**Background**

Small flooring contractors level concrete slabs behind a laser plane. They need the power unit of a walk-behind laser screed. It carries, drives and powers a screed head that they pin on. One operator walks behind it while it backs through the fresh concrete and draws the head after it.

**Goals**

- Carry a head and boom of 64 kg, with their centre of mass 1,230 mm ahead of the boom pin.
- Travel at up to 20 m/min, turn on the spot, and climb a 1 in 5 site ramp with the head on.
- Clear a 150 mm deep pour with everything but its driven running gear.
- Stand level and move about with the head off.
- Ask for no more than 160 N at the grips, which lie 900 to 1,000 mm above the floor.
- Supply 2,800 W at 230 V on sites without mains, and also run from a wall socket indoors.
- If it dies in the pour, be pushed out by hand before the concrete sets.
- Let one person open it for service.

**Constraints**

- At most 1,500 mm wide, 2,100 mm long, 1,200 mm high and 300 kg without the head. A crane lifts it level.
- Head interface: a 20 mm boom pin 289 mm above the floor, in a 274 mm gap. A 16 mm lift-cylinder pin lies 336 mm above it and 20 mm ahead, and a 16 mm top-link pin 399 mm above and 20 mm behind, both in a 66 mm gap.
- The head has a 230 V vibrator, three 24 V cylinders of 4.2 A and two laser receivers.
- Outdoor use in rain and cement splash. Control enclosures to IP54. One stop button removes all drive.
- 60 machines a year, at a middle price. Site mechanics must be able to repair it.
- The maker is a general machinery builder with machining, sheet, welding, casting, moulding, forming and coating available in house or from regional suppliers.

# The design

**What the pour asks of the machine**

I specify 230 kg, but adding up the groups gives about 255 kg, so the loads use 255.

- **Ramp:** with the head on, the weight is (255 + 64) × 9.81 = 3.13 kN. A 1 in 5 ramp takes 614 N. I assume soft-ground resistance of 0.2, which takes another 614 N. On a 330 mm wheel radius that is 203 N m per wheel, for two driven wheels.
- **Hitch:** the head's moment about the boom pin is 64 × 9.81 × 1.23 = 772 N m. Over 336 mm it pulls 2.3 kN on the cylinder pin. I design for 2.7 kN.
- **Side knocks:** 1,240 N at a tyre that slips off a reinforcing bar, and 860 N at the rear support when it is steered against formwork.

**Decisions**

1. **Two driven wheels and a retracting caster.** Four driven wheels would stand without help, but a second pair with its drives and axle adds about 88 kg. Even without the 11 kg caster that makes 332 kg, over the limit, and the wheels would scrub in every turn. Two wheels steer by their difference in speed. A fixed caster would plough the pour, so this one lifts 200 mm once the head is pinned on.

2. **Balance the head with the generator.** The boom pin lies 220 mm ahead of the axle, which puts the head's centre of mass 1,450 mm ahead: 64 × 1.45 = 93 kg m. The tail is estimated at 105 kg m. The difference is 12 × 9.81 / 1.48 = 80 N to lift at the grips, or about 140 N with a full tank. The generator's centre, 830 mm behind the axle, makes this possible. A battery for eight hours at an assumed 1 kW would weigh some 60 kg and need a charger on site. The generator group weighs 44 kg.

3. **Each wheel has its own drive inside the axle.** A 750 W servo motor gives 2.39 N m. Through 160:1 at 80% that is 305 N m, against the 203 needed and the reducer's rated 310. A 100:1 reducer would give only 191. At 20 m/min the motor turns at about 1,550 rpm, half its rated speed. Motor and reducer are 377 mm long in line, so two fit end to end with 194 mm between them for their cables. The brakes hold 2.4 × 160 = 384 N m per wheel; the ramp alone needs 101.

4. **Bearings carry the wheel, and the reducer carries torque only.** Its splined shaft floats in a 42CrMo4 half shaft on two 6010 bearings, 56 mm apart. The tyre's middle lies 50 mm outside the outer one. Weight puts 1.56 × 106 / 56 = 3.0 kN on that bearing. The side knock adds 1.24 × 330 / 56 = 7.3 kN, so the worst case is 10.3 kN, against a static rating of about 16 kN. The seal runs on its own ground 48 mm track, smaller than the bearing seat, so the bearing passes over it untouched.

5. **A dead machine rolls on its hubs.** A 160:1 reducer with its brake closed can't be pushed. With four M12 bolts out, each wheel turns on the hub's 60 mm pilot and an end washer keeps it on. This needs no clutch.

6. **Three pins take the head.** A 16 mm link pin spans 72 mm between the middles of its cheeks. At 2.7 kN it bends with 2,700 × 72 / 4 = 49 N m, or 126 MPa. The boom must bear close beside its lugs: 1,350 N acting 23 mm from a lug's middle gives 41 MPa in the 20 mm pin. The same pull at mid-span would give about 250 MPa.

7. **The caster's leg slides in a guide, and an actuator stands over the swivel.** The caster carries up to about 0.9 kN; the actuator gives 2.5 kN and its screw locks itself. The leg takes side loads and the small moment of the caster's trail. A side knock gives 860 N × 456 mm = 392 N m, or about 58 MPa in 50 × 50 × 2.5 tube.

8. **Engine heat and electronics are kept apart.** A bulkhead separates the generator from the control box. The bay fan moves an estimated 0.2 m³/s, which takes away 4.5 kW at a rise of 19 K. Two filter fans move 55 m³/h through the box and remove 200 W at about 11 K. The lids lie on 4 mm foam, and standoffs stop it at 2.8 mm thick.

9. **One formed hood covers both bays.** It is 4.5 mm ASA with 3° of draft and 40 mm edge radii. At 60 a year a forming tool pays, where a laminate costs hand work on every hood. Steel rails and a bow stiffen it and carry the hinge, springs and latch. It opens 40° on two gas springs. Only the left one locks, so one person can free it and pull the hood down.

10. **Power and the stop circuit.** The generator gives 230 V and 2.8 kW, and the machine's plug also fits a wall socket. Motors and 24 V supplies total 1,500 + 350 + 600 = 2,450 W at full rating, before losses and the vibrator, so not everything can run flat out together. The buyer must still give the vibrator's power, which decides what can. The ramp case needs only 1,230 N × 0.33 m/s = 410 W at the wheels. The stop button drops the contactor and both amplifiers' torque, and the brakes close. Travel switches spring back to off.

**How the pieces are made**

- Frame: S235 square tube, 40 × 40 × 2, sawn and jig-welded. The two rear tubes have 3 mm walls because they carry caster and console. The nose beam, 80 × 100 × 3, carries the hitch.
- Brackets, axle housing, console and box: laser-cut sheet and plate, folded where needed. They need no tools of their own. Tongues locate the rear brackets through the rear panel.
- Pin holes, cartridge bores and hinge threads are finished after welding, so that they lie in line.
- Hubs and cartridges: turned, with the fits that must run true cut in one holding.
- Half shafts: turned, then ground on the journals, the hub's seat and the seal's track.
- Bought: tyres, rims, motors, reducers, bearings, generator, actuator, caster, lamp, switches and box contents, except the mounting plate and the two driver boards.
- Cables: motor leads rise through split glands with their plugs on. Console and caster cables follow opposite top rails. The lamp's lead runs along the hinge line, so that it only twists.

**Order of assembly and service**

1. Weld and coat the frame with its caster bracket and console. Stand it on trestles.
2. Bolt the axle housing under the main rails. Slide in each wheel drive, built on the bench.
3. Fit the caster's bushes, actuator and carriage.
4. Lower in the wired control box, plug in the motors from below, and close axle and box.
5. Set in the generator, then the tail pipe and side guards.
6. Fit the console's drain plugs and panel, the grips, hitch pins, hood and wheels.
7. Set the tail-first cap in both amplifiers. Test earth, stop circuit, directions of travel and the limit on nose-first travel.

A wheel drive comes out sideways after its wheel, hub and six cartridge screws, once its motor is unplugged. The pull start is worked from behind with the hood shut.

**Check against the brief**

- Width 1,329 of 1,500 mm over the tyre knobs, length 1,862 of 2,100 mm, height 1,052 of 1,200 mm: met.
- Mass: met at 230 kg specified and about 255 kg estimated, of 300 kg; to be weighed.
- Head of 64 kg: the pins hold by calculation, at 126 MPa where normalised C45 yields at about 305; the welded hitch and frame are to be tested.
- Head interface: met, with the 20 mm pin 289 mm up in a 274 mm gap, and the 16 mm pins 336 and 399 mm above it, 20 mm ahead and behind, in 66 mm.
- Head's supplies: met, with sockets for the vibrator, three cylinders and two receivers. Each cylinder's driver allows 6 A for the 4.2 A asked.
- 20 m/min: met by calculation, at 1,550 of the motor's 3,000 rpm.
- 1 in 5 ramp: to be tested. The drives have the torque by calculation, with an assumed ground resistance. Their reaction also tips the frame, so the machine must climb nose first with the caster down. With about 0.45 kN on the caster, the tyres then need a grip of 1.23 / 2.6 = 0.47, to be shown on a wet ramp. Tail first, 406 N m against the tail's 118 would throw the grips up with 195 N, and with more as the slope leans the weight above the axle towards the nose. The amplifiers therefore cap the pull of both wheels that way at 120 N m each. The weight above the axle, estimated at 40 kg m, adds 40 × 9.81 × 0.196 = 77 N m on the ramp, so the grips lift with (240 + 77 − 118) / 1.48 = 134 N. The cap still allows the 103 N m each of a level pour. That leaves only (240 − 207) / 0.33 = 100 N for the head's drag, which wet concrete may well exceed. A trial pour must measure the drag before release, and the cap on the level be raised to suit, as far as the grips allow.
- Turning on the spot: to be tested in concrete, with the wheel that runs tail first held to its cap of 120 N m.
- 150 mm pour: met, with 200 mm under the raised caster and 247 mm under the boom lugs.
- Standing and moving with the head off: met, with the caster down and carrying up to about 0.9 kN, against a rated 2.9 kN.
- Grips at 940 mm, between 900 and 1,000: met. Grip force: missed nose first with the caster up, which is left only as a short run, otherwise to be tested. Level and at rest it is a steady lift of 80 to 140 N, the price of a tail heavy enough for the head. The drives' reaction adds to it or takes from it: 626 × 0.33 / 1.48 = 140 N on soft ground, so up to 280 N nose first. The controller must therefore read the caster's potentiometer and allow nose-first travel only with the caster down, but for a run of 0.3 m at a press that frees an operator caught behind the grips. This logic isn't in the model yet. The miss stays open: the buyer must be asked whether that run may take 280 N, or the caster must come down first. In the pour the machine otherwise only backs and turns. There, each kilogram of the head that rests on the concrete adds 9.6 N to the lift, also to be measured.
- 2,800 W at 230 V, and a wall socket: met, within the limit in decision 10.
- Pushing by hand: to be tested. The wheels run free, but eight bolts must come out in wet concrete first. At the assumed ground resistance the push is then about 630 N with the head on, which takes more than one person. The buyer must say whether enough hands are always near; if not, it needs a hand winch.
- One-person service: to be tested.
- Level lifting from two axle eyes and two console eyes: to be tested with matched slings.
- IP54: to be tested for the control box and the console. The filter fans are rated for it; the folded box and console rely on tight seams. The console drains through two M20 breather drain plugs rated IP66, because open 5 mm drains would let water out but also dust in. The generator bay is open below, so rain and cement splash are to be tested there too.
- Stop button: met in the circuit, to be tested on each machine.
- Site repair: to be tested. The wheel drives come out with hand tools, but the driver boards are our own and must be kept as spares.
- Hood temperature: to be tested. ASA softens with heat, so it depends on the bay fan and the guards.
- Middle price: not costed; parts and hours must be added up before release.

design.py (build123d, millimetres) builds the pieces and their assembly, and ends with product, the parts list, where each made piece names the folder of its shop programs. Its other words: bodies: what moves as one, the first standing still; joins: how the copies of a body hold; joints: a tree, each at 0 in the pose drawn; after: joints that move first; holds_by: the pair that keeps a setting, or hand, or load; stops: copies that meet at the end of a range; loops: pins that close a linkage; couples: gears, screws, belts and cables; rolls: how it runs on the floor; cables: drawn only; order: each copy with the way it comes from, and how far; show: about six seconds of the product at work; slack: loose by nature, but captive; along: threaded on before the wire is fixed; carries: the load of its use; yearly: how many are made in a year; spec: the ratings, loads, sizes and flows of such a product; turn: leaves its place by turning; drives: what moves each axis; tools: tool points with their payload; unit: two parts of one bought reducer or screw. Part 1 of 4:

FILE: design.py
"""Power unit of a two-wheeled walk-behind laser screed, standing on its caster with boom and head unpinned.

The axle lies along x at y = 0. The nose points to -y, the operator walks at +y, and the machine's left is +x.
"""
import math

from build123d import *


# ---------------------------------------------------------------- sizes

# Wheels
TYRE_D, TYRE_WALL, BEAD_D, CROWN_R, KNOB_H, KNOB_L, KNOB_ROWS = 660, 6, 456, 53, 12, 18, 48
KNOBS = [(0, 34, 0.25), (31, 20, 0.75), (-31, 20, 0.75), (53, 16, 0.25), (-53, 16, 0.25)]  # angle on the crown, width, part of a pitch
AXLE_Z, TRACK = TYRE_D / 2, 1216
RIM_SEAT_D, RIM_FLANGE_D, RIM_WELL_D, RIM_W, RIM_T, RIM_HUMP = 459.2, 487, 428, 64, 2, 1  # motorcycle rim MT 2.50 x 18, ISO 4249-3
DISC_D, DISC_T = RIM_WELL_D - 2 * RIM_T - 0.4, 6  # the standard leaves the well open, so the discs are cut to suit each batch of rims
VALVE_HOLE, VALVE_NOTCH = 11.5, 24  # TR413
WINDOWS, WINDOW_R, SPOKE_W, WINDOW_NOSE_R, WINDOW_CORNER_R, WINDOW_ANGLE = 6, 192, 42, 38, 26, 45
WHEEL_BOLTS, WHEEL_PCD, PILOT_D, WHEEL_BOSS_D = 4, 110, 60, 70

# Axle housing
HOUSING_W, HOUSING_H, HOUSING_T, HOUSING_END, END_PLATE_T = 200, 156, 3, 564, 8
HOUSING_HALF, HOUSING_TOP, HOUSING_BOTTOM = HOUSING_END - END_PLATE_T, AXLE_Z + HOUSING_H / 2, AXLE_Z - HOUSING_H / 2
COVER_T, COVER_H, COVER_SCREW_X, COVER_SCREW_UP, COVER_PLAY = 1.5, 32, (-510, -170, 170, 510), 18, 0.3
COVER_END_H, COVER_SEAL, COVER_END_GAP, SLING_EYE_UP = 15, (10, 6), 4, 24
AXLE_BOLT_Y, AXLE_WASHER_T = 78, 4
SPLIT_GLAND_D, SPLIT_GLAND_PITCH, MOTOR_GLAND_Y = 50, 20, 48  # the servo leads pass its hole with their plugs on

# Wheel drive, measured outward along the axle
CARTRIDGE_L, CARTRIDGE_D, CARTRIDGE_FLANGE_D, CARTRIDGE_FLANGE_T = 104, 120, 156, 14
CARTRIDGE_PCD, CARTRIDGE_SCREWS, COUNTERBORE_D, COUNTERBORE_DEPTH = 138, 6, 17.5, 11
CARTRIDGE_U = HOUSING_END + CARTRIDGE_FLANGE_T - CARTRIDGE_L
BEARING_BORE, BEARING_D, BEARING_W, BEARING_SEAT = 50, 80, 16, 92  # 6010
SEAL_TRACK_D, SEAL_D, SEAL_W, SEAL_LEAD_IN, SEAL_STOP = 48, 72, 8, (44.5, 3), (64, 2)  # DIN 3760, 48 x 72 x 8
REDUCER_D, REDUCER_L, REDUCER_SPIGOT, REDUCER_SPIGOT_L, REDUCER_PCD, REDUCER_SHAFT_L, RATIO = 115, 205, BEARING_D, 4, 100, 63, 160
SPLINES, SPLINE_ROOT, SPLINE_TIP, SPLINE_W, SPLINE_PLAY = 6, 26, 32, 6, 0.2  # ISO 14, 6 x 26 x 32; it floats, so that only torque passes
MOTOR_W, MOTOR_L, MOTOR_SPIGOT, MOTOR_PCD, MOTOR_SHAFT, MOTOR_FLANGE_T, MOTOR_PLUGS = 80, 172, 70, 90, 19, 8, (95, 150)
SHAFT_U, COLLAR_D, COLLAR_L, SOCKET_L = CARTRIDGE_U + 8, 57, 40, 58
COLLAR_END = CARTRIDGE_U + BEARING_SEAT - BEARING_W - SHAFT_U
SHAFT_SHOULDER, SHAFT_L, HUB_BORE, SHAFT_THREAD_L = 98.5, 154, 40, 28
HUB_KEY, MOTOR_KEY = (12, 8, 50), (6, 6, 22)  # DIN 6885 A
SHAFT_KEYWAY, HUB_KEY_Z, MOTOR_KEY_Z = 5, SHAFT_SHOULDER + 28, 21
SLINGER_D, SLINGER_T, END_WASHER_D, END_WASHER_T = 80, 1.5, WHEEL_BOSS_D, 8
HUB_U, DISC_U = SHAFT_U + SHAFT_SHOULDER + SLINGER_T, (TRACK - DISC_T) / 2
HUB_D, HUB_FLANGE_T, HUB_BOSS_D, HUB_L = 140, 14, 64, 56
SPACER_L, SPACER_BORE = BEARING_SEAT - 2 * BEARING_W - COLLAR_L - REDUCER_SPIGOT_L - 0.3, 72

# Frame of square tube
TUBE, TUBE_WALL, TUBE_R, VENT_D, RAIL_X = 40, 2, 4, 5, 380
HALF = TUBE / 2
FRAME_X = RAIL_X + HALF
MAIN_Z, CRADLE_Z, MID_Z, TOP_Z = HOUSING_TOP + HALF, 270, 490, 830
RAIL_Y, LOW_CROSS_Y, FRONT_Y, BAY_Y, REAR_Y = -235, -80, -40, 560, 1090
FRAME_REAR = REAR_Y + HALF
CROSS_TUBES = [(BAY_Y, CRADLE_Z), (REAR_Y, CRADLE_Z), (LOW_CROSS_Y, MAIN_Z), (FRONT_Y, TOP_Z), (BAY_Y, TOP_Z)]
REAR_TUBE_WALL, REAR_TUBE_R = 3, 5  # the two tubes that carry the caster and the console
SLEEVE_D, SLEEVE_WALL, SLEEVE_CHAMFER, BUFFER_Y, BUFFER_D, CLIP_Y, CLIP_DROP = 18, 3.5, 1.5, (40, 940), 25, (700, 900), 36
DECK_T, DECK_HALF, DECK_LIP, DECK_SLOT = 1.5, 367, 28, (80, 80)
DECK_Z = MAIN_Z + HALF
BEARER_W, BEARER_H, BEARER_T = 60, 30, 2
GUARD_T, GUARD_TOP, GUARD_SCREW_Y, GUARD_SCREW_Z, GUARD_SLOT_Z = 2, 680, (610, 825, 1040), 640, 395
REAR_PANEL_T, REAR_CABLE_X, GROMMET_D = 1.5, 170, 16
BULKHEAD_T, BULKHEAD_GAP, BULKHEAD_HOLE = 1, 15, 50
RIVET_NUT_D, RIVET_NUT_HEAD, RIVET_NUT_L = 7, 1, 10
ARM_TONGUE_L, CHEEK_TONGUE_L, TONGUE_H = 38, 26, 22  # of the plates that reach through the rear panel and are welded to the rear tubes
ARM_TONGUE_Z, CHEEK_TONGUE_Z = (MID_Z + HALF, TOP_Z - HALF - TONGUE_H), (MID_Z + HALF, TOP_Z + HALF)

# Hitch
BEAM_Y, BEAM_W, BEAM_H, BEAM_WALL, BEAM_CAP_T = -235, 80, 100, 3, 8
BEAM_TOP, BEAM_HALF = DECK_Z + BEAM_H, FRAME_X + 2
CHEEK_GAP, CHEEK_T, CHEEK_R, LINK_PIN_D, LINK_PINS = 66, 6, 28, 16, [(-240, 625), (-200, 688)]
LUG_GAP, LUG_T, LUG_R, BOOM_PIN_D, BOOM_PIN = 274, 6, 36, 20, (-220, 289)
PIN_PLAY, PIN_HEAD, PIN_TIP, PIN_TAPER, CLIP_WIRE, CLIP_HOLE = 0.2, 5, 13, (5, 30), 2.5, 3
PIN_WASHER_T = 3  # a thinner one goes in where the weldment comes out wide
HEAD, HEAD_KG, HITCH_N = (0, -1450, BOOM_PIN[1]), 64, 2700  # centre and mass of boom and head, and the pull that they put across the pins

HOOD_W, HOOD_TOP, HOOD_RIM, NOSE_Y, HOOD_REAR, CREASE_Z = 910, 882, 490, -321, 1104, 700
HOOD_DRAFT, HOOD_SLOPE, HOOD_R, HOOD_T = 3, 40, 40, 4.5
NOTCH_W, NOTCH_KNEE, NOTCH_R, NOTCH_UP, NOTCH_TILT = 204, -40, 66, 72, 30
HANDLE_Y, HANDLE_SPAN, HANDLE_H, HANDLE_D = 1047, 160, 32, 16
LATCH_X, LATCH_PLATE, LATCH_CUP, LATCH_SCREWS, LATCH_REACH = 238, (90, 84), 56, (68, 62), 44
HINGE, HOOD_OPEN, EYE_D, EYE_L, EYE_BORE, EYE_FLOAT, PIVOT_D = (-255, 518), 40, 20, 37, 10.2, 1.5, 10
HOOD_RAIL_Y, HOOD_RAIL_H, HOOD_RAIL_T, HOOD_RAIL_Z, HOOD_SCREW_Y = (-277, 990), 46, 3, 518, (-190, 190, 570, 950)
BOW_W, BOW_T, BOW_FOOT, BOW_SCREW_Z, HOOD_SCREW_HOLE = 96, 2, 570, (600, 780), 9
STRUT_TOP, STRUT_FOOT, STRUT_TUBE, BOSS_D, BOSS_L = (330, HOOD_RAIL_Z), (20, MAIN_Z), 235, 16, 17
LAMP, LAMP_FRONT, LAMP_Z, LAMP_FOOT_UP, LAMP_LEAD_UP, LAMP_GROMMET_D, STIRRUP_W, LAMP_PIVOT = (147, 40, 60), -222, 874, 186, 232, 12, 60, (-190, 832)
LEAD_X, LEAD_INSIDE = -335, 26

# Sealed lids of the console and the control box: the screws' standoffs stand outside the foam and limit its squeeze to 30%
LIP, LIP_SCREW, GASKET_IN, GASKET_W, GASKET_T, LID_STANDOFF_L, CASE_T = 24, 10.5, 14.5, 9, 4, 4, 1.2
LID_GAP = LID_STANDOFF_L - CASE_T

# Console
CONSOLE_W, CONSOLE_CHEEK_T, CONSOLE_REAR, CONSOLE_FLOOR, PANEL_Z = 452, 3, 1526, 870, 982
CONSOLE_FRONT = FRAME_REAR + REAR_PANEL_T
EAR_R, EAR_Z, EAR_HOLE, PANEL_T, PANEL_SCREW_X = 28, 1024, 28, 2, (-200, 0, 200)
CONSOLE_L, PANEL_Y, CONSOLE_TOP = CONSOLE_REAR - CONSOLE_FRONT, (CONSOLE_FRONT + CONSOLE_REAR) / 2, PANEL_Z - PANEL_T - LID_GAP
BAR, BAR_D, BAR_WALL, BAR_L, GRIP_L, BAR_END_L = (1480, 940), 22, 2, 700, 116, 42
ROCKER_HOLE, BUTTON_HOLE, METER_HOLE = (21.1, 36.8), 22.5, 52.5  # Carling V cut-out, IEC 60947-5-1 hole, 52 gauge
RED_ROCKERS, GREEN_ROCKERS = [(-10, 1215), (50, 1215)], [(170, 1215)]
BLACK_ROCKERS = [(105, 1250), (35, 1300), (165, 1305), (75, 1365), (125, 1365), (180, 1420)]
STOP_BUTTON, SPEED_KNOB, PILOT_LAMP, HOUR_METER = (-170, 1190), (-105, 1330), (-105, 1260), (-172, 1370)
CONSOLE_GLAND, CONSOLE_RAIL, CONSOLE_DRAINS, DRAIN_D = (-REAR_CABLE_X, 1260), (0, 1170), [(-180, 1440), (180, 1440)], 20

# Caster and its lift
CASTER_Y, CASTER_H, CASTER_WHEEL_D, CASTER_WHEEL_W, TRAIL, LIFT = 1275, 240, 200, 46, 55, 200
CASTER_PLATE, CASTER_HOLES, FOOT_T = (115, 100, 6), (85, 70), 8
FOOT_TOP = CASTER_H + FOOT_T
LEG, LEG_WALL, LEG_R, LEG_Y, GUIDE, GUIDE_WALL, GUIDE_L = 50, 2.5, 5, CASTER_Y - 56, 60, 3, 190
BUSH_L, BUSH_FLANGE, BUSH_PLAY, PEG_D, PEG_H, PEG_IN = 40, 4, 0.8, 8, 0.8, 24
OVERRUN = 8  # the actuator's own end switches end its stroke this far short of the foot, clear of the leg's weld
GUIDE_Z = FOOT_TOP + LIFT + OVERRUN + BUSH_FLANGE
LEG_L = GUIDE_Z + GUIDE_L + BUSH_FLANGE + 2 - FOOT_TOP
ARM_T, ARM_WINDOW, WEB_T, WEB_Y, WEB_Z = 3, (44, 200), 2, LEG_Y - GUIDE / 2 - 3, (520, 800)
ACTUATOR_TOP, ACTUATOR_FOOT, ACTUATOR_EYES, CLEVIS_D, CLEVIS_PLAY = 840, 275, (40, 26), 12, 0.4
ARM_BOSS_D, ARM_GRIP, FOOT_GRIP, FOOT_LUG_T, FOOT_LUG_W = 22, 70, 40, 6, 34
ARM_BOSS_L = (ARM_GRIP - ACTUATOR_EYES[0] - CLEVIS_PLAY) / 2

# Generator
GENERATOR, GENERATOR_Y, GENERATOR_FEET, GENERATOR_MOUNT, GENERATOR_SOCKET_Z = (600, 420, 440), 830, (400, 300), (40, 25), 290
GENERATOR_Z = CRADLE_Z + HALF + GENERATOR_MOUNT[1]
EXHAUST, MUFFLER_X, TAIL_FLANGE_T, TAIL_GASKET_T, TAIL_SCREW_SPAN, LOCK_WASHER_T = (140, 125), 270, 4, 1.5, 58, 2
TAIL_PIPE_D, TAIL_PIPE_WALL, TAIL_LEGS, TAIL_BEND, TAIL_BEND_R, TAIL_SLOT, TAIL_SLOT_DROP = 28, 1.5, (66, 56), 45, 56, (66, 48), 46
# The bay fan drives 0.2 m3/s in over the tank and out below, which takes the engine's 4.5 kW away at a rise of 19 K
BAY_FAN, BAY_FAN_D, BAY_FAN_HOLE, BAY_FAN_T, BAY_FAN_SCREWS, BAY_FAN_PLUG = (-175, 650), 246, 226, 52, (256, 104), (-70, 104)
CORD_EYE, ROPE_GUIDE, ROPE_GUIDE_H = (-264, GENERATOR_Y + 84, GENERATOR_Z + 200), (-272, 540), 10

# Control box
BOX_W, BOX_FRONT, BOX_REAR, BOX_H, BOX_MOUNT, DRIP_EDGE = 600, 10, 500, 250, (25, 20), 16
BOX_Z, BOX_Y = DECK_Z + DECK_T + BOX_MOUNT[1], (BOX_FRONT + BOX_REAR) / 2
BOX_FEET = [(x, y) for x in (-282, 282) for y in (130, 440)]
BOX_TOP, LID_SCREW_X = BOX_Z + BOX_H, (-240, 0, 240)
GLAND_D, EARTH_BOLT, DECK_EARTH, LID_EARTH = 16, (270, 540), (335, 500), (250, 440)
SOCKETS = {  # thread, poles, and places (x, y of the wall, z); no plug enters a socket of another kind
    "Cylinder socket": (20, 6, [(-250, BOX_FRONT, 680), (-195, BOX_FRONT, 680), (-140, BOX_FRONT, 680), (200, BOX_REAR, 660)]),  # ploughs, lift, caster
    "Receiver socket": (16, 7, [(-250, BOX_FRONT, 620), (-195, BOX_FRONT, 620)]),
    "Vibrator socket": (28, 3, [(-140, BOX_FRONT, 620)]),
    "Lamp socket": (14, 2, [(-110, BOX_FRONT, 570)]),
    "Console socket": (25, 24, [(-200, BOX_REAR, 660)])}
PLUGS = {"Caster plug": ("Cylinder socket", 3), "Lamp plug": ("Lamp socket", 0), "Console plug": ("Console socket", 0)}
SOCKET_FLAT, SOCKET_MOUTH, SOCKET_TAIL, PLUG_L, PLUG_CATCH = 1, 16, 22, 50, (5, 8)
TILT_GLAND, SUPPLY_GLAND = (110, BOX_FRONT, 570), (140, BOX_REAR, GENERATOR_Z + GENERATOR_SOCKET_Z)
IGNITION_GLAND = (SUPPLY_GLAND[0], BOX_REAR, SUPPLY_GLAND[2] - 26)
BOX_GLANDS = [TILT_GLAND, SUPPLY_GLAND, IGNITION_GLAND]
FAN_HOLE, FAN_FACE, FAN_LOUVRE, FAN_T, FAN_Z = 124, 148, 18, 26, 630
PLATE_HALF, PLATE_Y, PLATE_T, PLATE_NOTCH, STANDOFF_L = 268, (38, 472), 2, (44, 86), 10
PLATE_Z = BOX_Z + STANDOFF_L + PLATE_T
PLATE_SCREWS = [(x, y) for x in (-256, 256) for y in (230, 460)] + [(-60, 92), (60, 92), (-34, 250), (34, 225)]
AMPLIFIER, AMPLIFIERS = (140, 70, 185), [(180, 85), (180, 170)]
AMPLIFIER_PLUGS = {"motor": (-40, -18, 44), "mains": (20, -18, 44), "brake supply": (56, -18, 20),  # place and width
                   "encoder": (-40, 16, 44), "command": (20, 4, 44), "torque off": (56, 4, 20)}
SUPPLY, SUPPLIES, SUPPLY_TERMINAL_X = (215, 50, 115), [(145, 270), (145, 335)], 90
LASER_UNIT, LASER_UNITS, LASER_TERMINAL_Y, TERMINAL_H = (130, 90, 55), [(-182, 92)], 24, 10
TAB = 14
DIN_RAILS, DIN_RAIL_L, DIN_RAIL_H = [(146, 415), (-146, 305), (-146, 415)], 240, 7.5  # EN 60715, 35 x 7.5
DUCT, DUCT_AT = (40, 340, 50), (0, 290)
BOARD, BOARD_HOLES, BOARDS = (110, 80, 1.6), (100, 70), [(-195, 195), (-80, 195)]
BOARD_PLUGS = {"supply": (0, -31), "inputs": (0, 31), "motor A": (-28, -31), "motor B": (28, -31)}
BOARD_PLUG_H = 9
TILT_X, TILT_PLATE, TILT_Z, TILT_SCREWS, TILT_SENSOR = 250, (130, 72, 4), BEAM_TOP + 13, [(-52, -22), (-52, 22), (52, 0)], (46, 50, 30)
PAD_L = TILT_Z - BEAM_TOP - RIVET_NUT_HEAD

CLINCH = {4: (5.4, 7.9, 2), 5: (6.4, 8.7, 2), 6: (8.7, 11, 4)}  # shank, body, height
STANDOFF_D = {3: 4.2, 5: 7.1}
CLEARANCE = {3: 3.4, 4: 4.5, 5: 5.5, 6: 6.6, 8: 9, 10: 11, 12: 13.5}
ACROSS_FLATS = {4: 7, 5: 8, 6: 10, 8: 13, 10: 16, 12: 18}

# ---------------------------------------------------------------- helpers

UP, DOWN, LEFT, RIGHT, AFT, FORE = (0, 0, 1), (0, 0, -1), (1, 0, 0), (-1, 0, 0), (0, 1, 0), (0, -1, 0)
SIDES = (1, -1)
ON_BASE = (Align.CENTER, Align.CENTER, Align.MIN)
CUT = Mode.SUBTRACT


def sin(angle):
    return math.sin(math.radians(angle))


def cos(angle):
    return math.cos(math.radians(angle))


def tan(angle):
    return math.tan(math.radians(angle))


def at(x, y, z, way=UP, across=None):
    """A place whose own z points along way, and whose own x along across."""
    return Plane((x, y, z), across or (AFT if abs(way[0]) > 0.5 else LEFT), way).location


def corners(w, h):
    return [(i * w / 2, j * h / 2) for i in SIDES for j in SIDES]


def ring(d, count, first=0):
    return [(d / 2 * cos(first + 360 * k / count), d / 2 * sin(first + 360 * k / count)) for k in range(count)]


def block(x, y, z, r=0, mode=Mode.ADD):
    """Adds or cuts a block between two values of x, y and z, its upright edges rounded by r."""
    solid = Solid.make_box(x[1] - x[0], y[1] - y[0], z[1] - z[0], Plane((x[0], y[0], z[0])))
    add(solid.fillet(r, solid.edges().filter_by(Axis.Z)) if r else solid, mode=mode)


def rod(start, way, d, length, mode=Mode.ADD):
    """Adds or cuts a cylinder."""
    add(Solid.make_cylinder(d / 2, length, Plane(start, z_dir=way)), mode=mode)


def bore(start, way, d, length):
    rod(start, way, d, length, CUT)


def holes(points, d):
    """Round holes in the open sketch."""
    with Locations(*points):
        Circle(d / 2, mode=CUT)


def rounded(points):
    """A polygon of corners (x, y) or (x, y, radius)."""
    with BuildSketch(mode=Mode.PRIVATE) as sketch:
        Polygon(*[p[:2] for p in points], align=None)
        for x, y, r in (p for p in points if len(p) > 2):
            fillet(sketch.vertices().sort_by_distance((x, y, 0))[0], r)
    face = sketch.face()
    return face if face.normal_at().Z > 0 else -face


def folded(outer, t, r):
    """The section of a sheet of thickness t whose outside runs anticlockwise through the points, bent to the inside radius r."""
    points = [Vector(p) for p in outer]
    normals = [Vector(0, 0, 1).cross((b - a).normalized()) for a, b in zip(points, points[1:])]
    mitres = [normals[0], *((a + b) / (1 + a.dot(b)) for a, b in zip(normals, normals[1:])), normals[-1]]
    inner = [tuple(p + m * t)[:2] for p, m in zip(points, mitres)][::-1]
    return rounded([outer[0], *((*p, r + t) for p in outer[1:-1]), outer[-1], inner[0], *((*p, r) for p in inner[1:-1]), inner[-1]])


def pan(length, width, sides, ends, t):
    """Adds a sheet on z = 0 whose sides and ends are folded up to these heights, with a relief at each corner."""
    x, y = length / 2, width / 2
    extrude(Plane.YZ * folded([(-y, sides), (-y, 0), (y, 0), (y, sides)], t, t), x - 2.5 * t, both=True)
    extrude(Plane.XZ * folded([(-x, ends), (-x, 0), (x, 0), (x, ends)], t, t), y - 2.5 * t, both=True)


def section(*profiles):
    """Half of a round piece, for revolving about z, from runs of (diameter, z)."""
    return Plane.XZ * rounded([(d / 2, z) for profile in profiles for d, z in profile])


def steps(start, *lands, edge=0.5, inside=False):
    """The profile (diameter, z) of lands (diameter, end) that follow each other from start, with every free edge chamfered."""
    way, profile = (-1 if inside else 1), []
    for k, (d, end) in enumerate(lands):
        free = [not 0 <= n < len(lands) or way * (d - lands[n][0]) > 2 * edge for n in (k - 1, k + 1)]
        profile += [(d - 2 * way * edge, start), (d, start + edge)] if free[0] else [(d, start)]
        profile += [(d, end - edge), (d - 2 * way * edge, end)] if free[1] else [(d, end)]
        start = end
    return profile


def turned(outside, inside=None):
    with BuildPart(mode=Mode.PRIVATE) as part:
        revolve(section(outside, inside[::-1] if inside else [(0, outside[-1][1]), (0, outside[0][1])]), Axis.Z)
    return part.part


def flat_ring(d, hole, t):
    with BuildPart() as part:
        with BuildSketch():
            Circle(d / 2)
            Circle(hole / 2, mode=CUT)
        extrude(amount=t)
    return part.part


def hexagon(across_flats, z, height, mode=Mode.ADD):
    add(Solid.extrude(Face(Wire.make_polygon([(x, y, z) for x, y in ring(across_flats / cos(30), 6)])), (0, 0, height)), mode=mode)


# ---------------------------------------------------------------- frame


def square_tube(length, drilled, w=TUBE, h=TUBE, wall=TUBE_WALL, r=TUBE_R):
    """A tube along z from 0; drilled lists (z, side, diameter, walls), or with a fifth value how far the hole lies off the middle."""
    with BuildPart() as part:
        with BuildSketch():
            RectangleRounded(w, h, r)
            RectangleRounded(w - 2 * wall, h - 2 * wall, r - wall, mode=CUT)
        extrude(amount=length)
        for z, side, d, walls, *off in drilled:
            side, size = Vector(side), w if side[0] else h
            bore(side * size / 2 + Vector(sum(off), 0, z), -side, d, size if walls == 2 else 2 * wall)
    return part.part


TUBE_TOP, TUBE_SIDE = (0, -1, 0), (1, 0, 0)  # faces of a rail that runs aft


def make_main_rail():
    return square_tube(BAY_Y - HALF - RAIL_Y, [(s * AXLE_BOLT_Y - RAIL_Y, TUBE_TOP, SLEEVE_D + 0.2, 2) for s in SIDES])


def make_top_rail():
    start = FRONT_Y - HALF
    return square_tube(FRAME_REAR - start, [(y - start, TUBE_TOP, RIVET_NUT_D, 1) for y in BUFFER_Y] + [(y - start, TUBE_SIDE, RIVET_NUT_D, 2) for y in CLIP_Y])


def make_cradle_rail():
    start = BAY_Y - HALF
    return square_tube(FRAME_REAR - start, [(y - start, TUBE_SIDE, RIVET_NUT_D, 1) for y in GUARD_SCREW_Y])


def make_front_post():
    return square_tube(TOP_Z - MAIN_Z - TUBE, [(HALF, TUBE_SIDE, VENT_D, 1)])


def make_bay_post():
    return square_tube(TOP_Z - CRADLE_Z - TUBE, [(GUARD_SCREW_Z - CRADLE_Z - HALF, TUBE_SIDE, RIVET_NUT_D, 1)])


def make_cross_tube():
    return square_tube(2 * RAIL_X - TUBE, [(RAIL_X - HALF, (0, -1, 0), VENT_D, 1)])


def make_rear_tube():
    return square_tube(2 * RAIL_X - TUBE, [(RAIL_X - HALF, (0, -1, 0), VENT_D, 1)], wall=REAR_TUBE_WALL, r=REAR_TUBE_R)


def make_nose_beam():
    screws = [(BEAM_HALF + TILT_X + x, (0, 1, 0), RIVET_NUT_D, 1, y) for x, y in TILT_SCREWS]
    return square_tube(2 * BEAM_HALF, [*screws, (BEAM_HALF, (0, -1, 0), VENT_D, 1)], BEAM_W, BEAM_H, BEAM_WALL, 2 * BEAM_WALL)


SLEEVE_OUT = steps(0, (SLEEVE_D, TUBE), edge=SLEEVE_CHAMFER)


def make_rail_sleeve():
    """Keeps the axle bolt from crushing the rail; its chamfers take the welds, which are dressed flush."""
    return turned(SLEEVE_OUT, [(SLEEVE_D - 2 * SLEEVE_WALL, z) for z in (0, TUBE)])


def make_beam_cap():
    with BuildPart() as part:
        with BuildSketch():
            RectangleRounded(BEAM_W, BEAM_H, 2 * BEAM_WALL)
            holes([(HINGE[0] - BEAM_Y, HINGE[1] - BEAM_TOP + BEAM_H / 2)], 8)
        extrude(amount=BEAM_CAP_T)
    return part.part


def make_link_cheek():
    """One of the two plates in the notch that take the top link and the lift cylinder; its origin is on the beam."""
    (y1, z1), (y2, z2) = pins = [(y - BEAM_Y, z - BEAM_TOP) for y, z in LINK_PINS]
    post, top = FRONT_Y - BEAM_Y, TOP_Z - HALF - BEAM_TOP
    with BuildPart() as part:
        with BuildSketch():
            add(rounded([(y1 - CHEEK_R, 0), (CHEEK_R, 0), (y2 + CHEEK_R, z1, 60), (post + 16, top - 30, 10), (post + 16, top), (post - 30, top),
                         (y2 - 16, z2 + CHEEK_R, CHEEK_R), (y1 - CHEEK_R, z1 + 10, CHEEK_R)]))
            holes(pins, LINK_PIN_D)
        extrude(amount=CHEEK_T)
    return part.part


def make_boom_lug():
    """Hangs from the nose beam and bears on the cross tube behind it; its origin is the boom pin."""
    top, back = DECK_Z - BOOM_PIN[1], LOW_CROSS_Y - HALF - BOOM_PIN[0]
    with BuildPart() as part:
        with BuildSketch():
            add(rounded([(-LUG_R, -LUG_R - 6, LUG_R - 6), (LUG_R - 12, -LUG_R - 6, LUG_R - 6), (back, top - TUBE + TUBE_R), (back, top), (-LUG_R - 10, top)]))
            holes([(0, 0)], BOOM_PIN_D)
        extrude(amount=LUG_T)
    return part.part


def pin_profile(d, grip):
    """The tapered tip finds an eye that is held 3 off the line."""
    (length, angle), tip, shank_d = PIN_TAPER, -grip - PIN_TIP, d - PIN_PLAY
    return [(round(shank_d - 2 * length * tan(angle), 1), tip), (shank_d, tip + length), *steps(tip, (shank_d, 0), (d + 8, PIN_HEAD), edge=1)[2:]]


def clip_seat(grip):
    return -grip - PIN_WASHER_T - CLIP_HOLE / 2 - 0.5


def headed_pin(d, grip):
    with BuildPart() as part:
        add(turned(pin_profile(d, grip)))
        bore((-d, 0, clip_seat(grip)), LEFT, CLIP_HOLE, 2 * d)
    return part.part


LINK_GRIP, BOOM_GRIP = CHEEK_GAP + 2 * CHEEK_T, LUG_GAP + 2 * LUG_T


def make_link_pin():
    return headed_pin(LINK_PIN_D, LINK_GRIP)


def make_boom_pin():
    return headed_pin(BOOM_PIN_D, BOOM_GRIP)


def make_deck():
    """Splash tray under the control box; the motor cables rise through its slot."""
    front, rear, lip = FRONT_Y + HALF, BAY_Y - HALF, RAIL_X - HALF - 4
    with BuildPart() as part:
        extrude(Plane.YZ * folded([(rear, -DECK_LIP), (rear, DECK_T), (front, DECK_T), (front, -DECK_LIP)], DECK_T, DECK_T), DECK_HALF, both=True)
        for s in SIDES:
            for y in (front, rear):
                block(sorted((s * lip, s * FRAME_X)), (y - 8, y + 8), (-DECK_LIP, DECK_T), mode=CUT)
        with BuildSketch():
            with Locations((0, MOTOR_GLAND_Y)):
                RectangleRounded(*DECK_SLOT, 20)
            with Locations(*BOX_FEET, DECK_EARTH):
                Circle(CLEARANCE[6] / 2 + 0.2)
        extrude(amount=DECK_T, mode=CUT)
    return part.part


def make_generator_bearer():
    """A channel between the cradle's cross tubes; its origin is the middle of its top."""
    w, middle = BEARER_W / 2, (BAY_Y + REAR_Y) / 2
    with BuildPart() as part:
        extrude(Plane.XZ * folded([(w, -BEARER_H), (w, 0), (-w, 0), (-w, -BEARER_H)], BEARER_T, BEARER_T), (REAR_Y - BAY_Y - TUBE) / 2, both=True)
        for s in SIDES:
            bore((0, GENERATOR_Y + s * GENERATOR_FEET[1] / 2 - middle, 0), DOWN, CLEARANCE[8] + 1, BEARER_T)
    return part.part


def hood_x(z, wall=0):
    """Half the hood's width at the height z, wall inside its skin."""
    return HOOD_W / 2 - wall / cos(HOOD_DRAFT) - (z - HOOD_RIM) * tan(HOOD_DRAFT)


CABLE_Z = TOP_Z - CLIP_DROP
BAY_FAN_HOLES = [(BAY_FAN[0] + x, BAY_FAN[1] + z) for x, z in corners(*BAY_FAN_SCREWS)]
BULKHEAD_HOLES = [*[(x, z) for _, _, places in SOCKETS.values() for x, y, z in places if y == BOX_REAR],
                  (SUPPLY_GLAND[0], (SUPPLY_GLAND[2] + IGNITION_GLAND[2]) / 2)]


def tongues(front, length, heights, origin_z):
    """Adds a plate's tongues, ahead of its front edge, to the open sketch."""
    with Locations(*[(front, z - origin_z) for z in heights]):
        Rectangle(length, TONGUE_H, align=(Align.MAX, Align.MIN))


def make_rear_panel():
    """Closes the hood's open end and carries the bay fan; its origin is on its lower edge."""
    low, top = MID_Z - HALF, HOOD_TOP - 1
    with BuildPart() as part:
        with BuildSketch():
            add(rounded([(-hood_x(low, 1), 0, 12), (hood_x(low, 1), 0, 12), (hood_x(top, 1), top - low, HOOD_R - 1), (-hood_x(top, 1), top - low, HOOD_R - 1)]))
            with Locations((0, -low)):
                holes([BAY_FAN], BAY_FAN_HOLE)
                holes(BAY_FAN_HOLES, CLEARANCE[5])
                holes([ROPE_GUIDE], GLAND_D + 0.4)
                holes([(s * REAR_CABLE_X, CABLE_Z) for s in SIDES], GROMMET_D)
            for x, t, heights in (((GUIDE + ARM_T) / 2, ARM_T, ARM_TONGUE_Z), ((CONSOLE_W + CONSOLE_CHEEK_T) / 2, CONSOLE_CHEEK_T, CHEEK_TONGUE_Z)):
                with Locations(*[(s * x, z + TONGUE_H / 2 - low) for s in SIDES for z in heights]):
                    Rectangle(t + 1, TONGUE_H + 1, mode=CUT)
        extrude(amount=REAR_PANEL_T)
    return part.part


def make_bulkhead():
    """Keeps the engine's air from the control box; its origin is on the floor."""
    foot, under, over, top = DECK_Z + DECK_T, TOP_Z - HALF - 0.5, TOP_Z + HALF, HOOD_TOP - BULKHEAD_GAP
    half = [(FRAME_X, foot), (hood_x(HOOD_RIM, BULKHEAD_GAP), HOOD_RIM, 10), (hood_x(over, BULKHEAD_GAP), over, 10), (FRAME_X + 0.5, over),
            (FRAME_X + 0.5, under), (RAIL_X - HALF - 0.5, under), (RAIL_X - HALF - 0.5, top, 10)]
    with BuildPart() as part:
        with BuildSketch():
            add(rounded(half + [(-x, *rest) for x, *rest in half[::-1]]))
            holes(BULKHEAD_HOLES, BULKHEAD_HOLE)
        extrude(amount=BULKHEAD_T)
    return part.part


GUARD_SCREWS = [(y, CRADLE_Z) for y in GUARD_SCREW_Y] + [(y, GUARD_SCREW_Z) for y in (BAY_Y, REAR_Y)]
GUARD_MIDDLE = ((BAY_Y + REAR_Y) / 2, (CRADLE_Z - HALF + GUARD_TOP) / 2)


def guard(openings):
    with BuildPart() as part:
        with BuildSketch():
            RectangleRounded(REAR_Y - BAY_Y + TUBE, GUARD_TOP - CRADLE_Z + HALF, 8)
            holes([(y - GUARD_MIDDLE[0], z - GUARD_MIDDLE[1]) for y, z in GUARD_SCREWS], 6.5)
            add(openings, mode=CUT)
        extrude(amount=GUARD_T)
    return part.part


def make_starter_guard():
    with BuildSketch() as openings:
        with Locations((0, 10)):
            RectangleRounded(300, 300, 45)  # hand hole for choke, fuel tap and air cleaner
        with Locations(*[(s * 198, GUARD_SLOT_Z - GUARD_MIDDLE[1]) for s in SIDES]), GridLocations(24, 1, 3, 1):
            SlotOverall(130, 10, rotation=90)
    return guard(openings.sketch)


def make_muffler_guard():
    """Its closed upper half shields the hood from the muffler."""
    with BuildSketch() as openings:
        with Locations((GENERATOR_Y + EXHAUST[0] - GUARD_MIDDLE[0], GENERATOR_Z + EXHAUST[1] - TAIL_SLOT_DROP - GUARD_MIDDLE[1])):
            SlotOverall(*TAIL_SLOT, rotation=90)
        with Locations((-66, GUARD_SLOT_Z - GUARD_MIDDLE[1])), GridLocations(24, 1, 14, 1):
            SlotOverall(150, 10, rotation=90)
    return guard(openings.sketch)


TAIL_KNEE, TAIL_END = (leg + TAIL_BEND_R * tan(TAIL_BEND / 2) for leg in TAIL_LEGS)


def make_tail_pipe():
    """Turns the exhaust down, away from the hood's skirt."""
    with BuildPart() as part:
        with BuildLine(Plane.YZ):
            FilletPolyline((0, 0), (0, TAIL_KNEE), (-TAIL_END * sin(TAIL_BEND), TAIL_KNEE + TAIL_END * cos(TAIL_BEND)), radius=TAIL_BEND_R)
        with BuildSketch():
            Circle(TAIL_PIPE_D / 2)
            Circle(TAIL_PIPE_D / 2 - TAIL_PIPE_WALL, mode=CUT)
        sweep()
    return part.part


def tail_plate(hole, t):
    with BuildPart() as part:
        with BuildSketch():
            RectangleRounded(TAIL_SCREW_SPAN + 22, TAIL_PIPE_D + 16, 12)
            holes([(0, 0)], hole)
            holes(ring(TAIL_SCREW_SPAN, 2), CLEARANCE[6])
        extrude(amount=t)
    return part.part


def make_tail_flange():
    return tail_plate(TAIL_PIPE_D + 0.3, TAIL_FLANGE_T)


def make_tail_gasket():
    return tail_plate(TAIL_PIPE_D - 2 * TAIL_PIPE_WALL, TAIL_GASKET_T)


# ---------------------------------------------------------------- axle and wheels


def make_axle_housing():
    w, h = HOUSING_W / 2, HOUSING_H / 2
    with BuildPart() as part:
        extrude(Plane.YZ * folded([(w, -h), (w, h), (-w, h), (-w, -h)], HOUSING_T, HOUSING_T + 1), HOUSING_HALF, both=True)
        for x, y in corners(2 * RAIL_X, 2 * AXLE_BOLT_Y):
            bore((x, y, h), DOWN, CLEARANCE[10] + 1, HOUSING_T)
        bore((0, MOTOR_GLAND_Y, h), DOWN, SPLIT_GLAND_D + 0.4, HOUSING_T)
        for x in COVER_SCREW_X:
            bore((x, -w, COVER_SCREW_UP - h), AFT, 7.5, HOUSING_W)
    return part.part


COVER_HALF = HOUSING_HALF - COVER_END_GAP


def make_axle_cover():
    """The screws draw its sides tight inside the housing's, foam closes its ends, and it drains at its corners."""
    w = HOUSING_W / 2 - HOUSING_T - COVER_PLAY
    with BuildPart() as part:
        pan(2 * COVER_HALF, 2 * w, COVER_H, COVER_END_H, COVER_T)
        for x in COVER_SCREW_X:
            bore((x, -w, COVER_SCREW_UP), AFT, CLINCH[6][0], 2 * w)
    return part.part


def make_axle_cover_seal():
    (h, t), w = COVER_SEAL, HOUSING_W / 2 - HOUSING_T
    with BuildPart() as part:
        block((-w, w), (-h / 2, h / 2), (0, t))
    return part.part


def make_axle_end_plate():
    """With a sling eye: slung from both of these and from the console's, the machine hangs level."""
    w, h, r = HOUSING_W / 2, HOUSING_H / 2, 2 * HOUSING_T + 1
    eye = h + SLING_EYE_UP
    half = [(w, -h, r), (w, h, r), (EAR_R, h, 10), (EAR_R, eye + EAR_R, EAR_R - 1)]
    with BuildPart() as part:
        with BuildSketch():
            add(rounded(half + [(-x, *rest) for x, *rest in half[::-1]]))
            holes([(0, eye)], EAR_HOLE)
            holes([(0, 0)], CARTRIDGE_D)
            holes(ring(CARTRIDGE_PCD, CARTRIDGE_SCREWS), 8)
        extrude(amount=END_PLATE_T)
    return part.part


CARTRIDGE_SHOULDER = CARTRIDGE_L - CARTRIDGE_FLANGE_T
CARTRIDGE_OUT = steps(0, (CARTRIDGE_D - 0.08, CARTRIDGE_SHOULDER), (CARTRIDGE_FLANGE_D, CARTRIDGE_L), edge=1)
SEAL_Z = BEARING_SEAT + SEAL_STOP[1]
CARTRIDGE_IN = [(BEARING_D + 1.6, 0), (BEARING_D, 0.8), (BEARING_D, BEARING_SEAT), (SEAL_STOP[0], BEARING_SEAT), (SEAL_STOP[0], SEAL_Z),
                (SEAL_D, SEAL_Z), (SEAL_D, CARTRIDGE_L - 1.5), (SEAL_D + 1, CARTRIDGE_L)]


def make_bearing_cartridge():
    with BuildPart() as part:
        add(turned(CARTRIDGE_OUT, CARTRIDGE_IN))
        for x, y in ring(CARTRIDGE_PCD, CARTRIDGE_SCREWS):
            bore((x, y, CARTRIDGE_SHOULDER), UP, CLEARANCE[8], CARTRIDGE_FLANGE_T)
        for x, y in ring(REDUCER_PCD, 4, 45):
            bore((x, y, 0), UP, CLEARANCE[10], CARTRIDGE_L)
            bore((x, y, CARTRIDGE_L), DOWN, COUNTERBORE_D, COUNTERBORE_DEPTH)
    return part.part


JOURNAL_D, HUB_SEAT_D = BEARING_BORE + 0.01, HUB_BORE - 0.04  # k5, f7
JOURNAL_END, TRACK_END = COLLAR_END + BEARING_W + 1, SHAFT_SHOULDER - SEAL_LEAD_IN[1]  # the bearing passes over the seal's track untouched
SHAFT_OUT = [*steps(0, (JOURNAL_D, COLLAR_END - COLLAR_L), (COLLAR_D, COLLAR_END), (JOURNAL_D, JOURNAL_END), edge=1)[:-1],
             (SEAL_TRACK_D, JOURNAL_END + 0.7), (SEAL_TRACK_D, TRACK_END), (SEAL_LEAD_IN[0], SHAFT_SHOULDER), (HUB_SEAT_D, SHAFT_SHOULDER),
             *steps(SHAFT_SHOULDER, (HUB_SEAT_D, SHAFT_L), edge=1)[2:]]
SOCKET_BORE, SOCKET_RELIEF_D, SOCKET_RELIEF_L = SPLINE_ROOT + 2 * SPLINE_PLAY, 36, 6
SHAFT_SOCKET = [(SOCKET_BORE + 2, 0), (SOCKET_BORE, 1), (SOCKET_BORE, SOCKET_L - SOCKET_RELIEF_L), (SOCKET_RELIEF_D, SOCKET_L - SOCKET_RELIEF_L),
                (SOCKET_RELIEF_D, SOCKET_L), (0, SOCKET_L)]
KEYWAY_DEPTH = 3.3


def key_outline(key, z):
    with BuildSketch(Plane((0, 0, z), UP, LEFT), mode=Mode.PRIVATE) as outline:
        SlotOverall(key[2], key[0])
    return outline.sketch.face()


def spline_outline(play):
    """The corners of the straight-sided splines, joined inside their root circle."""
    root, tip, w = SPLINE_ROOT / 2 - 1, SPLINE_TIP / 2 + play, (SPLINE_W + play) / 2
    return [tuple(Vector(corner).rotate(Axis.Z, 360 * k / SPLINES))[:2] for k in range(SPLINES) for corner in ((root, -w), (tip, -w), (tip, w), (root, w))]


def make_half_shaft():
    hole = SHAFT_L - SHAFT_THREAD_L
    end_hole = [(0, hole - 6 - 3), (10.2, hole - 6), (10.2, hole), (12, hole), (12, SHAFT_L)]
    with BuildPart() as part:
        add(turned(SHAFT_OUT, SHAFT_SOCKET + end_hole))
        extrude(rounded(spline_outline(SPLINE_PLAY)), SOCKET_L - SOCKET_RELIEF_L, mode=CUT)
        extrude(key_outline(HUB_KEY, HUB_KEY_Z).translate((HUB_BORE / 2 - SHAFT_KEYWAY, 0, 0)), 2 * SHAFT_KEYWAY, dir=LEFT, mode=CUT)
    return part.part


HUB_FACE = DISC_U - HUB_U
HUB_OUT = steps(0, (HUB_BOSS_D, HUB_FACE - HUB_FLANGE_T), (HUB_D, HUB_FACE), (PILOT_D - 0.3, HUB_L), edge=1)
HUB_IN = steps(0, (HUB_BORE, HUB_L), edge=1, inside=True)


def make_hub():
    with BuildPart() as part:
        add(turned(HUB_OUT, HUB_IN))
        block((0, HUB_BORE / 2 + KEYWAY_DEPTH), (-HUB_KEY[0] / 2, HUB_KEY[0] / 2), (0, HUB_L), mode=CUT)
        for x, y in ring(WHEEL_PCD, WHEEL_BOLTS, 45):
            bore((x, y, HUB_FACE), DOWN, 12, HUB_FLANGE_T)
    return part.part


SPACER_OUT, SPACER_IN = steps(0, (BEARING_D - 0.2, SPACER_L)), steps(0, (SPACER_BORE, SPACER_L), inside=True)


def make_bearing_spacer():
    return turned(SPACER_OUT, SPACER_IN)


def make_slinger():
    return flat_ring(SLINGER_D, HUB_BORE + 0.6, SLINGER_T)


def make_end_washer():
    return flat_ring(END_WASHER_D, CLEARANCE[12], END_WASHER_T)


def make_wheel_disc():
    half = 180 / WINDOWS
    apex = SPOKE_W / 2 / sin(half)
    with BuildSketch() as window:
        Polygon((apex, 0), (apex + DISC_D * cos(half), -DISC_D * sin(half)), (apex + DISC_D * cos(half), DISC_D * sin(half)), align=None)
        Circle(WINDOW_R, mode=Mode.INTERSECT)
        fillet([v for v in window.vertices() if abs(v.Y) > 1], WINDOW_CORNER_R)
        fillet(window.vertices().sort_by(Axis.X)[0], WINDOW_NOSE_R)
    with BuildPart() as part:
        with BuildSketch():
            Circle(DISC_D / 2)
            with PolarLocations(0, WINDOWS):
                add(window.sketch, mode=CUT)
            with Locations((DISC_D / 2, 0)):
                Rectangle(DISC_D - 2 * WINDOW_R + 10, VALVE_NOTCH, mode=CUT)
            holes([(0, 0)], WHEEL_BOSS_D + 0.3)
            holes(ring(WHEEL_PCD, WHEEL_BOLTS, 45), CLEARANCE[12])
        extrude(amount=DISC_T)
    return part.part


WHEEL_BOSS_L = HUB_L - HUB_FACE - 1
WHEEL_BOSS_OUT, WHEEL_BOSS_IN = steps(0, (WHEEL_BOSS_D, WHEEL_BOSS_L)), steps(0, (PILOT_D, WHEEL_BOSS_L), edge=1, inside=True)


def make_wheel_boss():
    """With its four bolts out the wheel runs free on the hub's greased pilot, behind the end washer, and the dead machine is pushed by hand."""
    return turned(WHEEL_BOSS_OUT, WHEEL_BOSS_IN)


def make_rim():
    w, t = RIM_W / 2, RIM_T
    hump = [(RIM_SEAT_D, 24), (RIM_SEAT_D + 2 * RIM_HUMP, 21), (RIM_SEAT_D, 17)]
    tyre_side = [(RIM_FLANGE_D, w), (RIM_SEAT_D, w), *hump, (RIM_WELL_D, 9)]
    hub_side = [(RIM_WELL_D - 2 * t, 10), (RIM_SEAT_D - 2 * t, 18.5), (RIM_SEAT_D - 2 * t, w + t), (RIM_FLANGE_D - 2 * t, w + t), (RIM_FLANGE_D - 2 * t, w + 6),
                (RIM_FLANGE_D, w + 6)]
    with BuildPart() as part:
        add(turned_ring(tyre_side[::-1] + hub_side[::-1]))
        bore((WINDOW_R, 0, 0), LEFT, VALVE_HOLE, RIM_SEAT_D / 2 - WINDOW_R)
    return part.part


def make_tyre_valve():
    """Its origin is on the floor of the rim's well, and its cap points to the axle."""
    neck = VALVE_HOLE + 0.6
    return turned([(16, -6), (19, -4), (19, 0), (neck, 0), (neck, RIM_T), (neck + 1.6, RIM_T + 0.5), (9, 14), (7.6, 22), (9, 22), (9, 32), (7, 34)])


def turned_ring(half):
    """A ring that is symmetric about z = 0, from the half of its section on the plus side."""
    with BuildPart(mode=Mode.PRIVATE) as part:
        revolve(section(half, [(d, -z) for d, z in half[::-1]]), Axis.Z)
    return part.part


def make_tyre():
    centre, bead, flange, w = TYRE_D / 2 - KNOB_H - CROWN_R, BEAD_D / 2, RIM_FLANGE_D / 2, RIM_W / 2
    pitch = 360 / KNOB_ROWS
    with BuildPart() as row:
        with BuildSketch(Plane.XZ):
            for wall, mode in ((0, Mode.ADD), (TYRE_WALL, CUT)):
                r, foot = CROWN_R - wall, bead - wall
                with BuildLine():
                    shoulder = (centre + r * cos(60), r * sin(60))
                    for s in SIDES:
                        Line((foot, s * (w - wall)), (flange + 1, s * (w - wall)))
                        ThreePointArc((flange + 1, s * (w - wall)), (centre, s * (r - 7)), (shoulder[0], s * shoulder[1]))
                    ThreePointArc(shoulder, (centre + r, 0), (shoulder[0], -shoulder[1]))
                    Line((foot, w - wall), (foot, wall - w))
                make_face(mode=mode)
        revolve(axis=Axis.Z, revolution_arc=pitch)
        for angle, width, place in KNOBS:
            with Locations(Rot(0, 0, place * pitch) * Pos(centre, 0, 0) * Rot(0, -angle, 0) * Pos(CROWN_R + KNOB_H, 0, 0)):
                Box(KNOB_H + 4, KNOB_L, width, align=(Align.MAX, Align.CENTER, Align.CENTER))
    skin = row.faces().sort_by(lambda face: len(face.edges()) * (face.geom_type == GeomType.PLANE))[:-2]  # all but the row's two ends
    return Solid(Shell([face.moved(Rot(0, 0, (k - 0.25) * pitch)) for k in range(KNOB_ROWS) for face in skin]))


def make_key(key):
    with BuildPart() as part:
        extrude(key_outline(key, 0), key[1], dir=LEFT)
    return part.part


RING_D = BEARING_BORE + 9  # the inner ring's shoulder


def make_bearing_inner():
    d, w = RING_D, BEARING_W
    return turned([(d, 0), (d, 4), (d - 2, 5), (d - 2, w - 5), (d, w - 4), (d, w)], steps(0, (BEARING_BORE, w), edge=1, inside=True))


def make_bearing_outer():
    """Outer ring with balls and seals."""
    d, w = RING_D + 0.1, BEARING_W
    half = [(SPACER_BORE, 0), (SPACER_BORE, 1), (d, 1), (d, 4.05), (d - 2, 5.05)]
    return turned(steps(0, (BEARING_D, w), edge=1), half + [(across, w - z) for across, z in half[::-1]])


def make_shaft_seal():
    b, case = SEAL_TRACK_D, SEAL_D - 4
    return turned([(SEAL_D + 0.2, 0), (SEAL_D + 0.2, SEAL_W)],
                  [(case, 0), (case, 6), (b + 5, 6), (b + 5, 1), (b - 0.8, 2), (b + 2, 5), (b, 7.5), (b + 1, SEAL_W)])


def make_reducer():
    """The case; its output face is z = 0 and the motor's face lies at its far end."""
    body = REDUCER_L - 40
    with BuildPart() as part:
        add(turned(steps(-body, (REDUCER_D, 0), (REDUCER_SPIGOT - 0.03, REDUCER_SPIGOT_L), edge=0.5)))
        block((-41, 41), (-41, 41), (-REDUCER_L, -body), r=8)
        for z in (-30, -75, -120):  # joints between the three stages
            add(Pos(0, 0, z) * flat_ring(REDUCER_D + 1, REDUCER_D - 1, 1), mode=CUT)
        bore((0, 0, -REDUCER_L), UP, 36.1, REDUCER_L + REDUCER_SPIGOT_L)
        bore((0, 0, -REDUCER_L), UP, MOTOR_SPIGOT + 0.04, 4)
        bore((0, 0, -75.05), UP, 80.1, 45.1)
        bore((0, 0, -160.05), UP, 55.1, 13.1)
        for x, y in ring(REDUCER_PCD, 4, 45):
            bore((x, y, 0), DOWN, 10, 22)
        for x, y in ring(MOTOR_PCD, 4, 45):
            bore((x, y, -REDUCER_L), UP, 6, 16)
    return part.part


def make_reducer_output():
    with BuildPart() as part:
        with BuildSketch():
            add(rounded(spline_outline(0)))
            Circle(SPLINE_ROOT / 2)
        extrude(amount=REDUCER_SHAFT_L)
        add(turned(steps(0, (SPLINE_TIP, REDUCER_SHAFT_L), edge=1)), mode=Mode.INTERSECT)
        add(turned(steps(-75, (80, -30), (36, 5), edge=0.8)))
        bore((0, 0, -75), UP, 16.1, 26)
    return part.part


def make_reducer_input():
    with BuildPart() as part:
        add(turned(steps(6 - REDUCER_L, (36, -160), (55, -147), (36, -75.1), (16, -50))))
        bore((0, 0, 6 - REDUCER_L), UP, MOTOR_SHAFT, 32)
        block((0, MOTOR_SHAFT / 2 + 2.8), (-MOTOR_KEY[0] / 2, MOTOR_KEY[0] / 2), (-REDUCER_L, 38 - REDUCER_L), mode=CUT)
    return part.part


def make_servo_motor():
    """Stator, brake and encoder; its flange face is z = 0."""
    w = MOTOR_W / 2
    with BuildPart() as part:
        block((-w, w), (-w, w), (-MOTOR_FLANGE_T, 0), r=6)
        with BuildSketch(Plane.XY.offset(-MOTOR_FLANGE_T)):
            Rectangle(MOTOR_W, MOTOR_W)
            holes(corners(MOTOR_W - 8, MOTOR_W - 8), 26)
        extrude(amount=MOTOR_FLANGE_T + 36 - MOTOR_L)
        add(turned(steps(-MOTOR_L, (MOTOR_W - 8, 36 - MOTOR_L), edge=2)))
        rod((0, 0, 0), UP, MOTOR_SPIGOT, 3)
        for z in MOTOR_PLUGS:  # angled plugs for power and brake, and for the encoder
            block((30, MOTOR_GLAND_Y + 7), (-10, 10), (-z - 12, -z + 12))
        bore((0, 0, -MOTOR_L + 12), UP, 20.1, MOTOR_L)
        bore((0, 0, -80.05), UP, 47, 55.1)
        for x, y in ring(MOTOR_PCD, 4, 45):
            bore((x, y, 0), DOWN, CLEARANCE[6], MOTOR_FLANGE_T)
    return part.part

def make_servo_rotor():
    with BuildPart() as part:
        add(turned(steps(13 - MOTOR_L, (20, -80), (46, -25), (20, 3), (MOTOR_SHAFT - 0.02, 35), edge=0.4)))
        extrude(key_outline(MOTOR_KEY, MOTOR_KEY_Z).translate((MOTOR_SHAFT / 2 - 3.5, 0, 0)), 8, dir=LEFT, mode=CUT)
    return part.part


# ---------------------------------------------------------------- hood

CREASE = (0, NOSE_Y + (CREASE_Z - HOOD_RIM) * tan(HOOD_DRAFT), CREASE_Z)
SLOPE = Plane(CREASE, LEFT, (0, -sin(HOOD_SLOPE), cos(HOOD_SLOPE)))
NOTCH = Plane(CREASE, LEFT, (0, -cos(NOTCH_TILT), sin(NOTCH_TILT)))
NOTCH_FOOT = -260


def hood_body(wall, beyond=0):
    """The hood as a solid, wall inside its skin, running on beyond its rim and its open rear end."""
    low, rear = HOOD_RIM - beyond, HOOD_REAR + beyond
    with BuildPart(mode=Mode.PRIVATE) as part:
        with BuildSketch(Plane.XY.offset(low)):
            with Locations((0, NOSE_Y + HOOD_W / 2 - hood_x(low, wall))):
                Rectangle(2 * hood_x(low, wall), rear - NOSE_Y + 100, align=(Align.CENTER, Align.MIN))
        extrude(amount=HOOD_TOP - wall - low, taper=HOOD_DRAFT)
        split(bisect_by=SLOPE.offset(-wall), keep=Keep.BOTTOM)
        fillet([e for e in part.edges() if e.center().Z > low + 1 and e.center().Y < rear], HOOD_R - wall)
        split(bisect_by=Plane.XZ.offset(-rear), keep=Keep.TOP)
    return part.part


def notch_outline():
    """Straight sides up the nose, then tangents to a round end."""
    knee, centre = Vector(NOTCH_W / 2, NOTCH_KNEE), Vector(0, NOTCH_UP)
    reach = knee - centre
    angle = math.degrees(math.atan2(reach.Y, reach.X) + math.acos(NOTCH_R / reach.length))
    return [(NOTCH_W / 2, NOTCH_FOOT), (NOTCH_W / 2, NOTCH_KNEE), (NOTCH_R * cos(angle), NOTCH_UP + NOTCH_R * sin(angle))]


def on_skirt(s, y, z, wall=0):
    """A place on the hood's side s, wall inside its skin, facing out."""
    return at(s * hood_x(z) - s * wall * cos(HOOD_DRAFT), y, z - wall * sin(HOOD_DRAFT), (s * cos(HOOD_DRAFT), 0, sin(HOOD_DRAFT)))


def on_slope(up, wall=0):
    return SLOPE.location * Pos(0, up, -wall)


RAIL_SCREWS = [(s, y, HOOD_RAIL_Z) for s in SIDES for y in HOOD_SCREW_Y]
BOW_SCREWS = [(s, HANDLE_Y, z) for s in SIDES for z in BOW_SCREW_Z]
LATCH_HOLES = [(LATCH_X + x, HANDLE_Y + y) for x, y in corners(*LATCH_SCREWS)]
HANDLE_HOLES = [(s * HANDLE_SPAN / 2, HANDLE_Y) for s in SIDES]
HOOD_HOLES = [  # place on the skin, diameter
    *[(on_skirt(*screw), HOOD_SCREW_HOLE) for screw in RAIL_SCREWS + BOW_SCREWS],
    *[(at(s * hood_x(HINGE[1]), *HINGE, (s, 0, 0)), EYE_D) for s in SIDES],
    *[(at(x, y, HOOD_TOP), 7) for x, y in LATCH_HOLES + HANDLE_HOLES],
    (on_slope(LAMP_FOOT_UP), CLEARANCE[8]), (on_slope(LAMP_LEAD_UP), LAMP_GROMMET_D)]


def make_hood():
    side = notch_outline()
    with BuildPart() as part:
        add(hood_body(0))
        add(hood_body(HOOD_T, 10), mode=CUT)
        with BuildSketch(NOTCH):
            Polygon(*side, *[(-x, y) for x, y in side[::-1]], align=None)
            with Locations((0, NOTCH_UP)):
                Circle(NOTCH_R)
        extrude(amount=200, both=True, mode=CUT)
        bore((LATCH_X, HANDLE_Y, HOOD_TOP), DOWN, LATCH_CUP + 2, HOOD_T)
        for place, d in HOOD_HOLES:
            bore((place * Pos(0, 0, 2)).position, -place.z_axis.direction, d, HOOD_T + 4)
    return part.part


def make_hood_rail():
    """Stiffens the hood's rim and carries its hinge eye and its gas spring."""
    front, rear = HOOD_RAIL_Y
    with BuildPart() as part:
        with BuildSketch():
            with Locations(((front + rear) / 2, 0)):
                RectangleRounded(rear - front, HOOD_RAIL_H, 12)
            holes([(HINGE[0], 0)], EYE_D + 0.8)
            holes([(y, 0) for y in HOOD_SCREW_Y], CLINCH[5][0])
        extrude(amount=HOOD_RAIL_T)
    return part.part
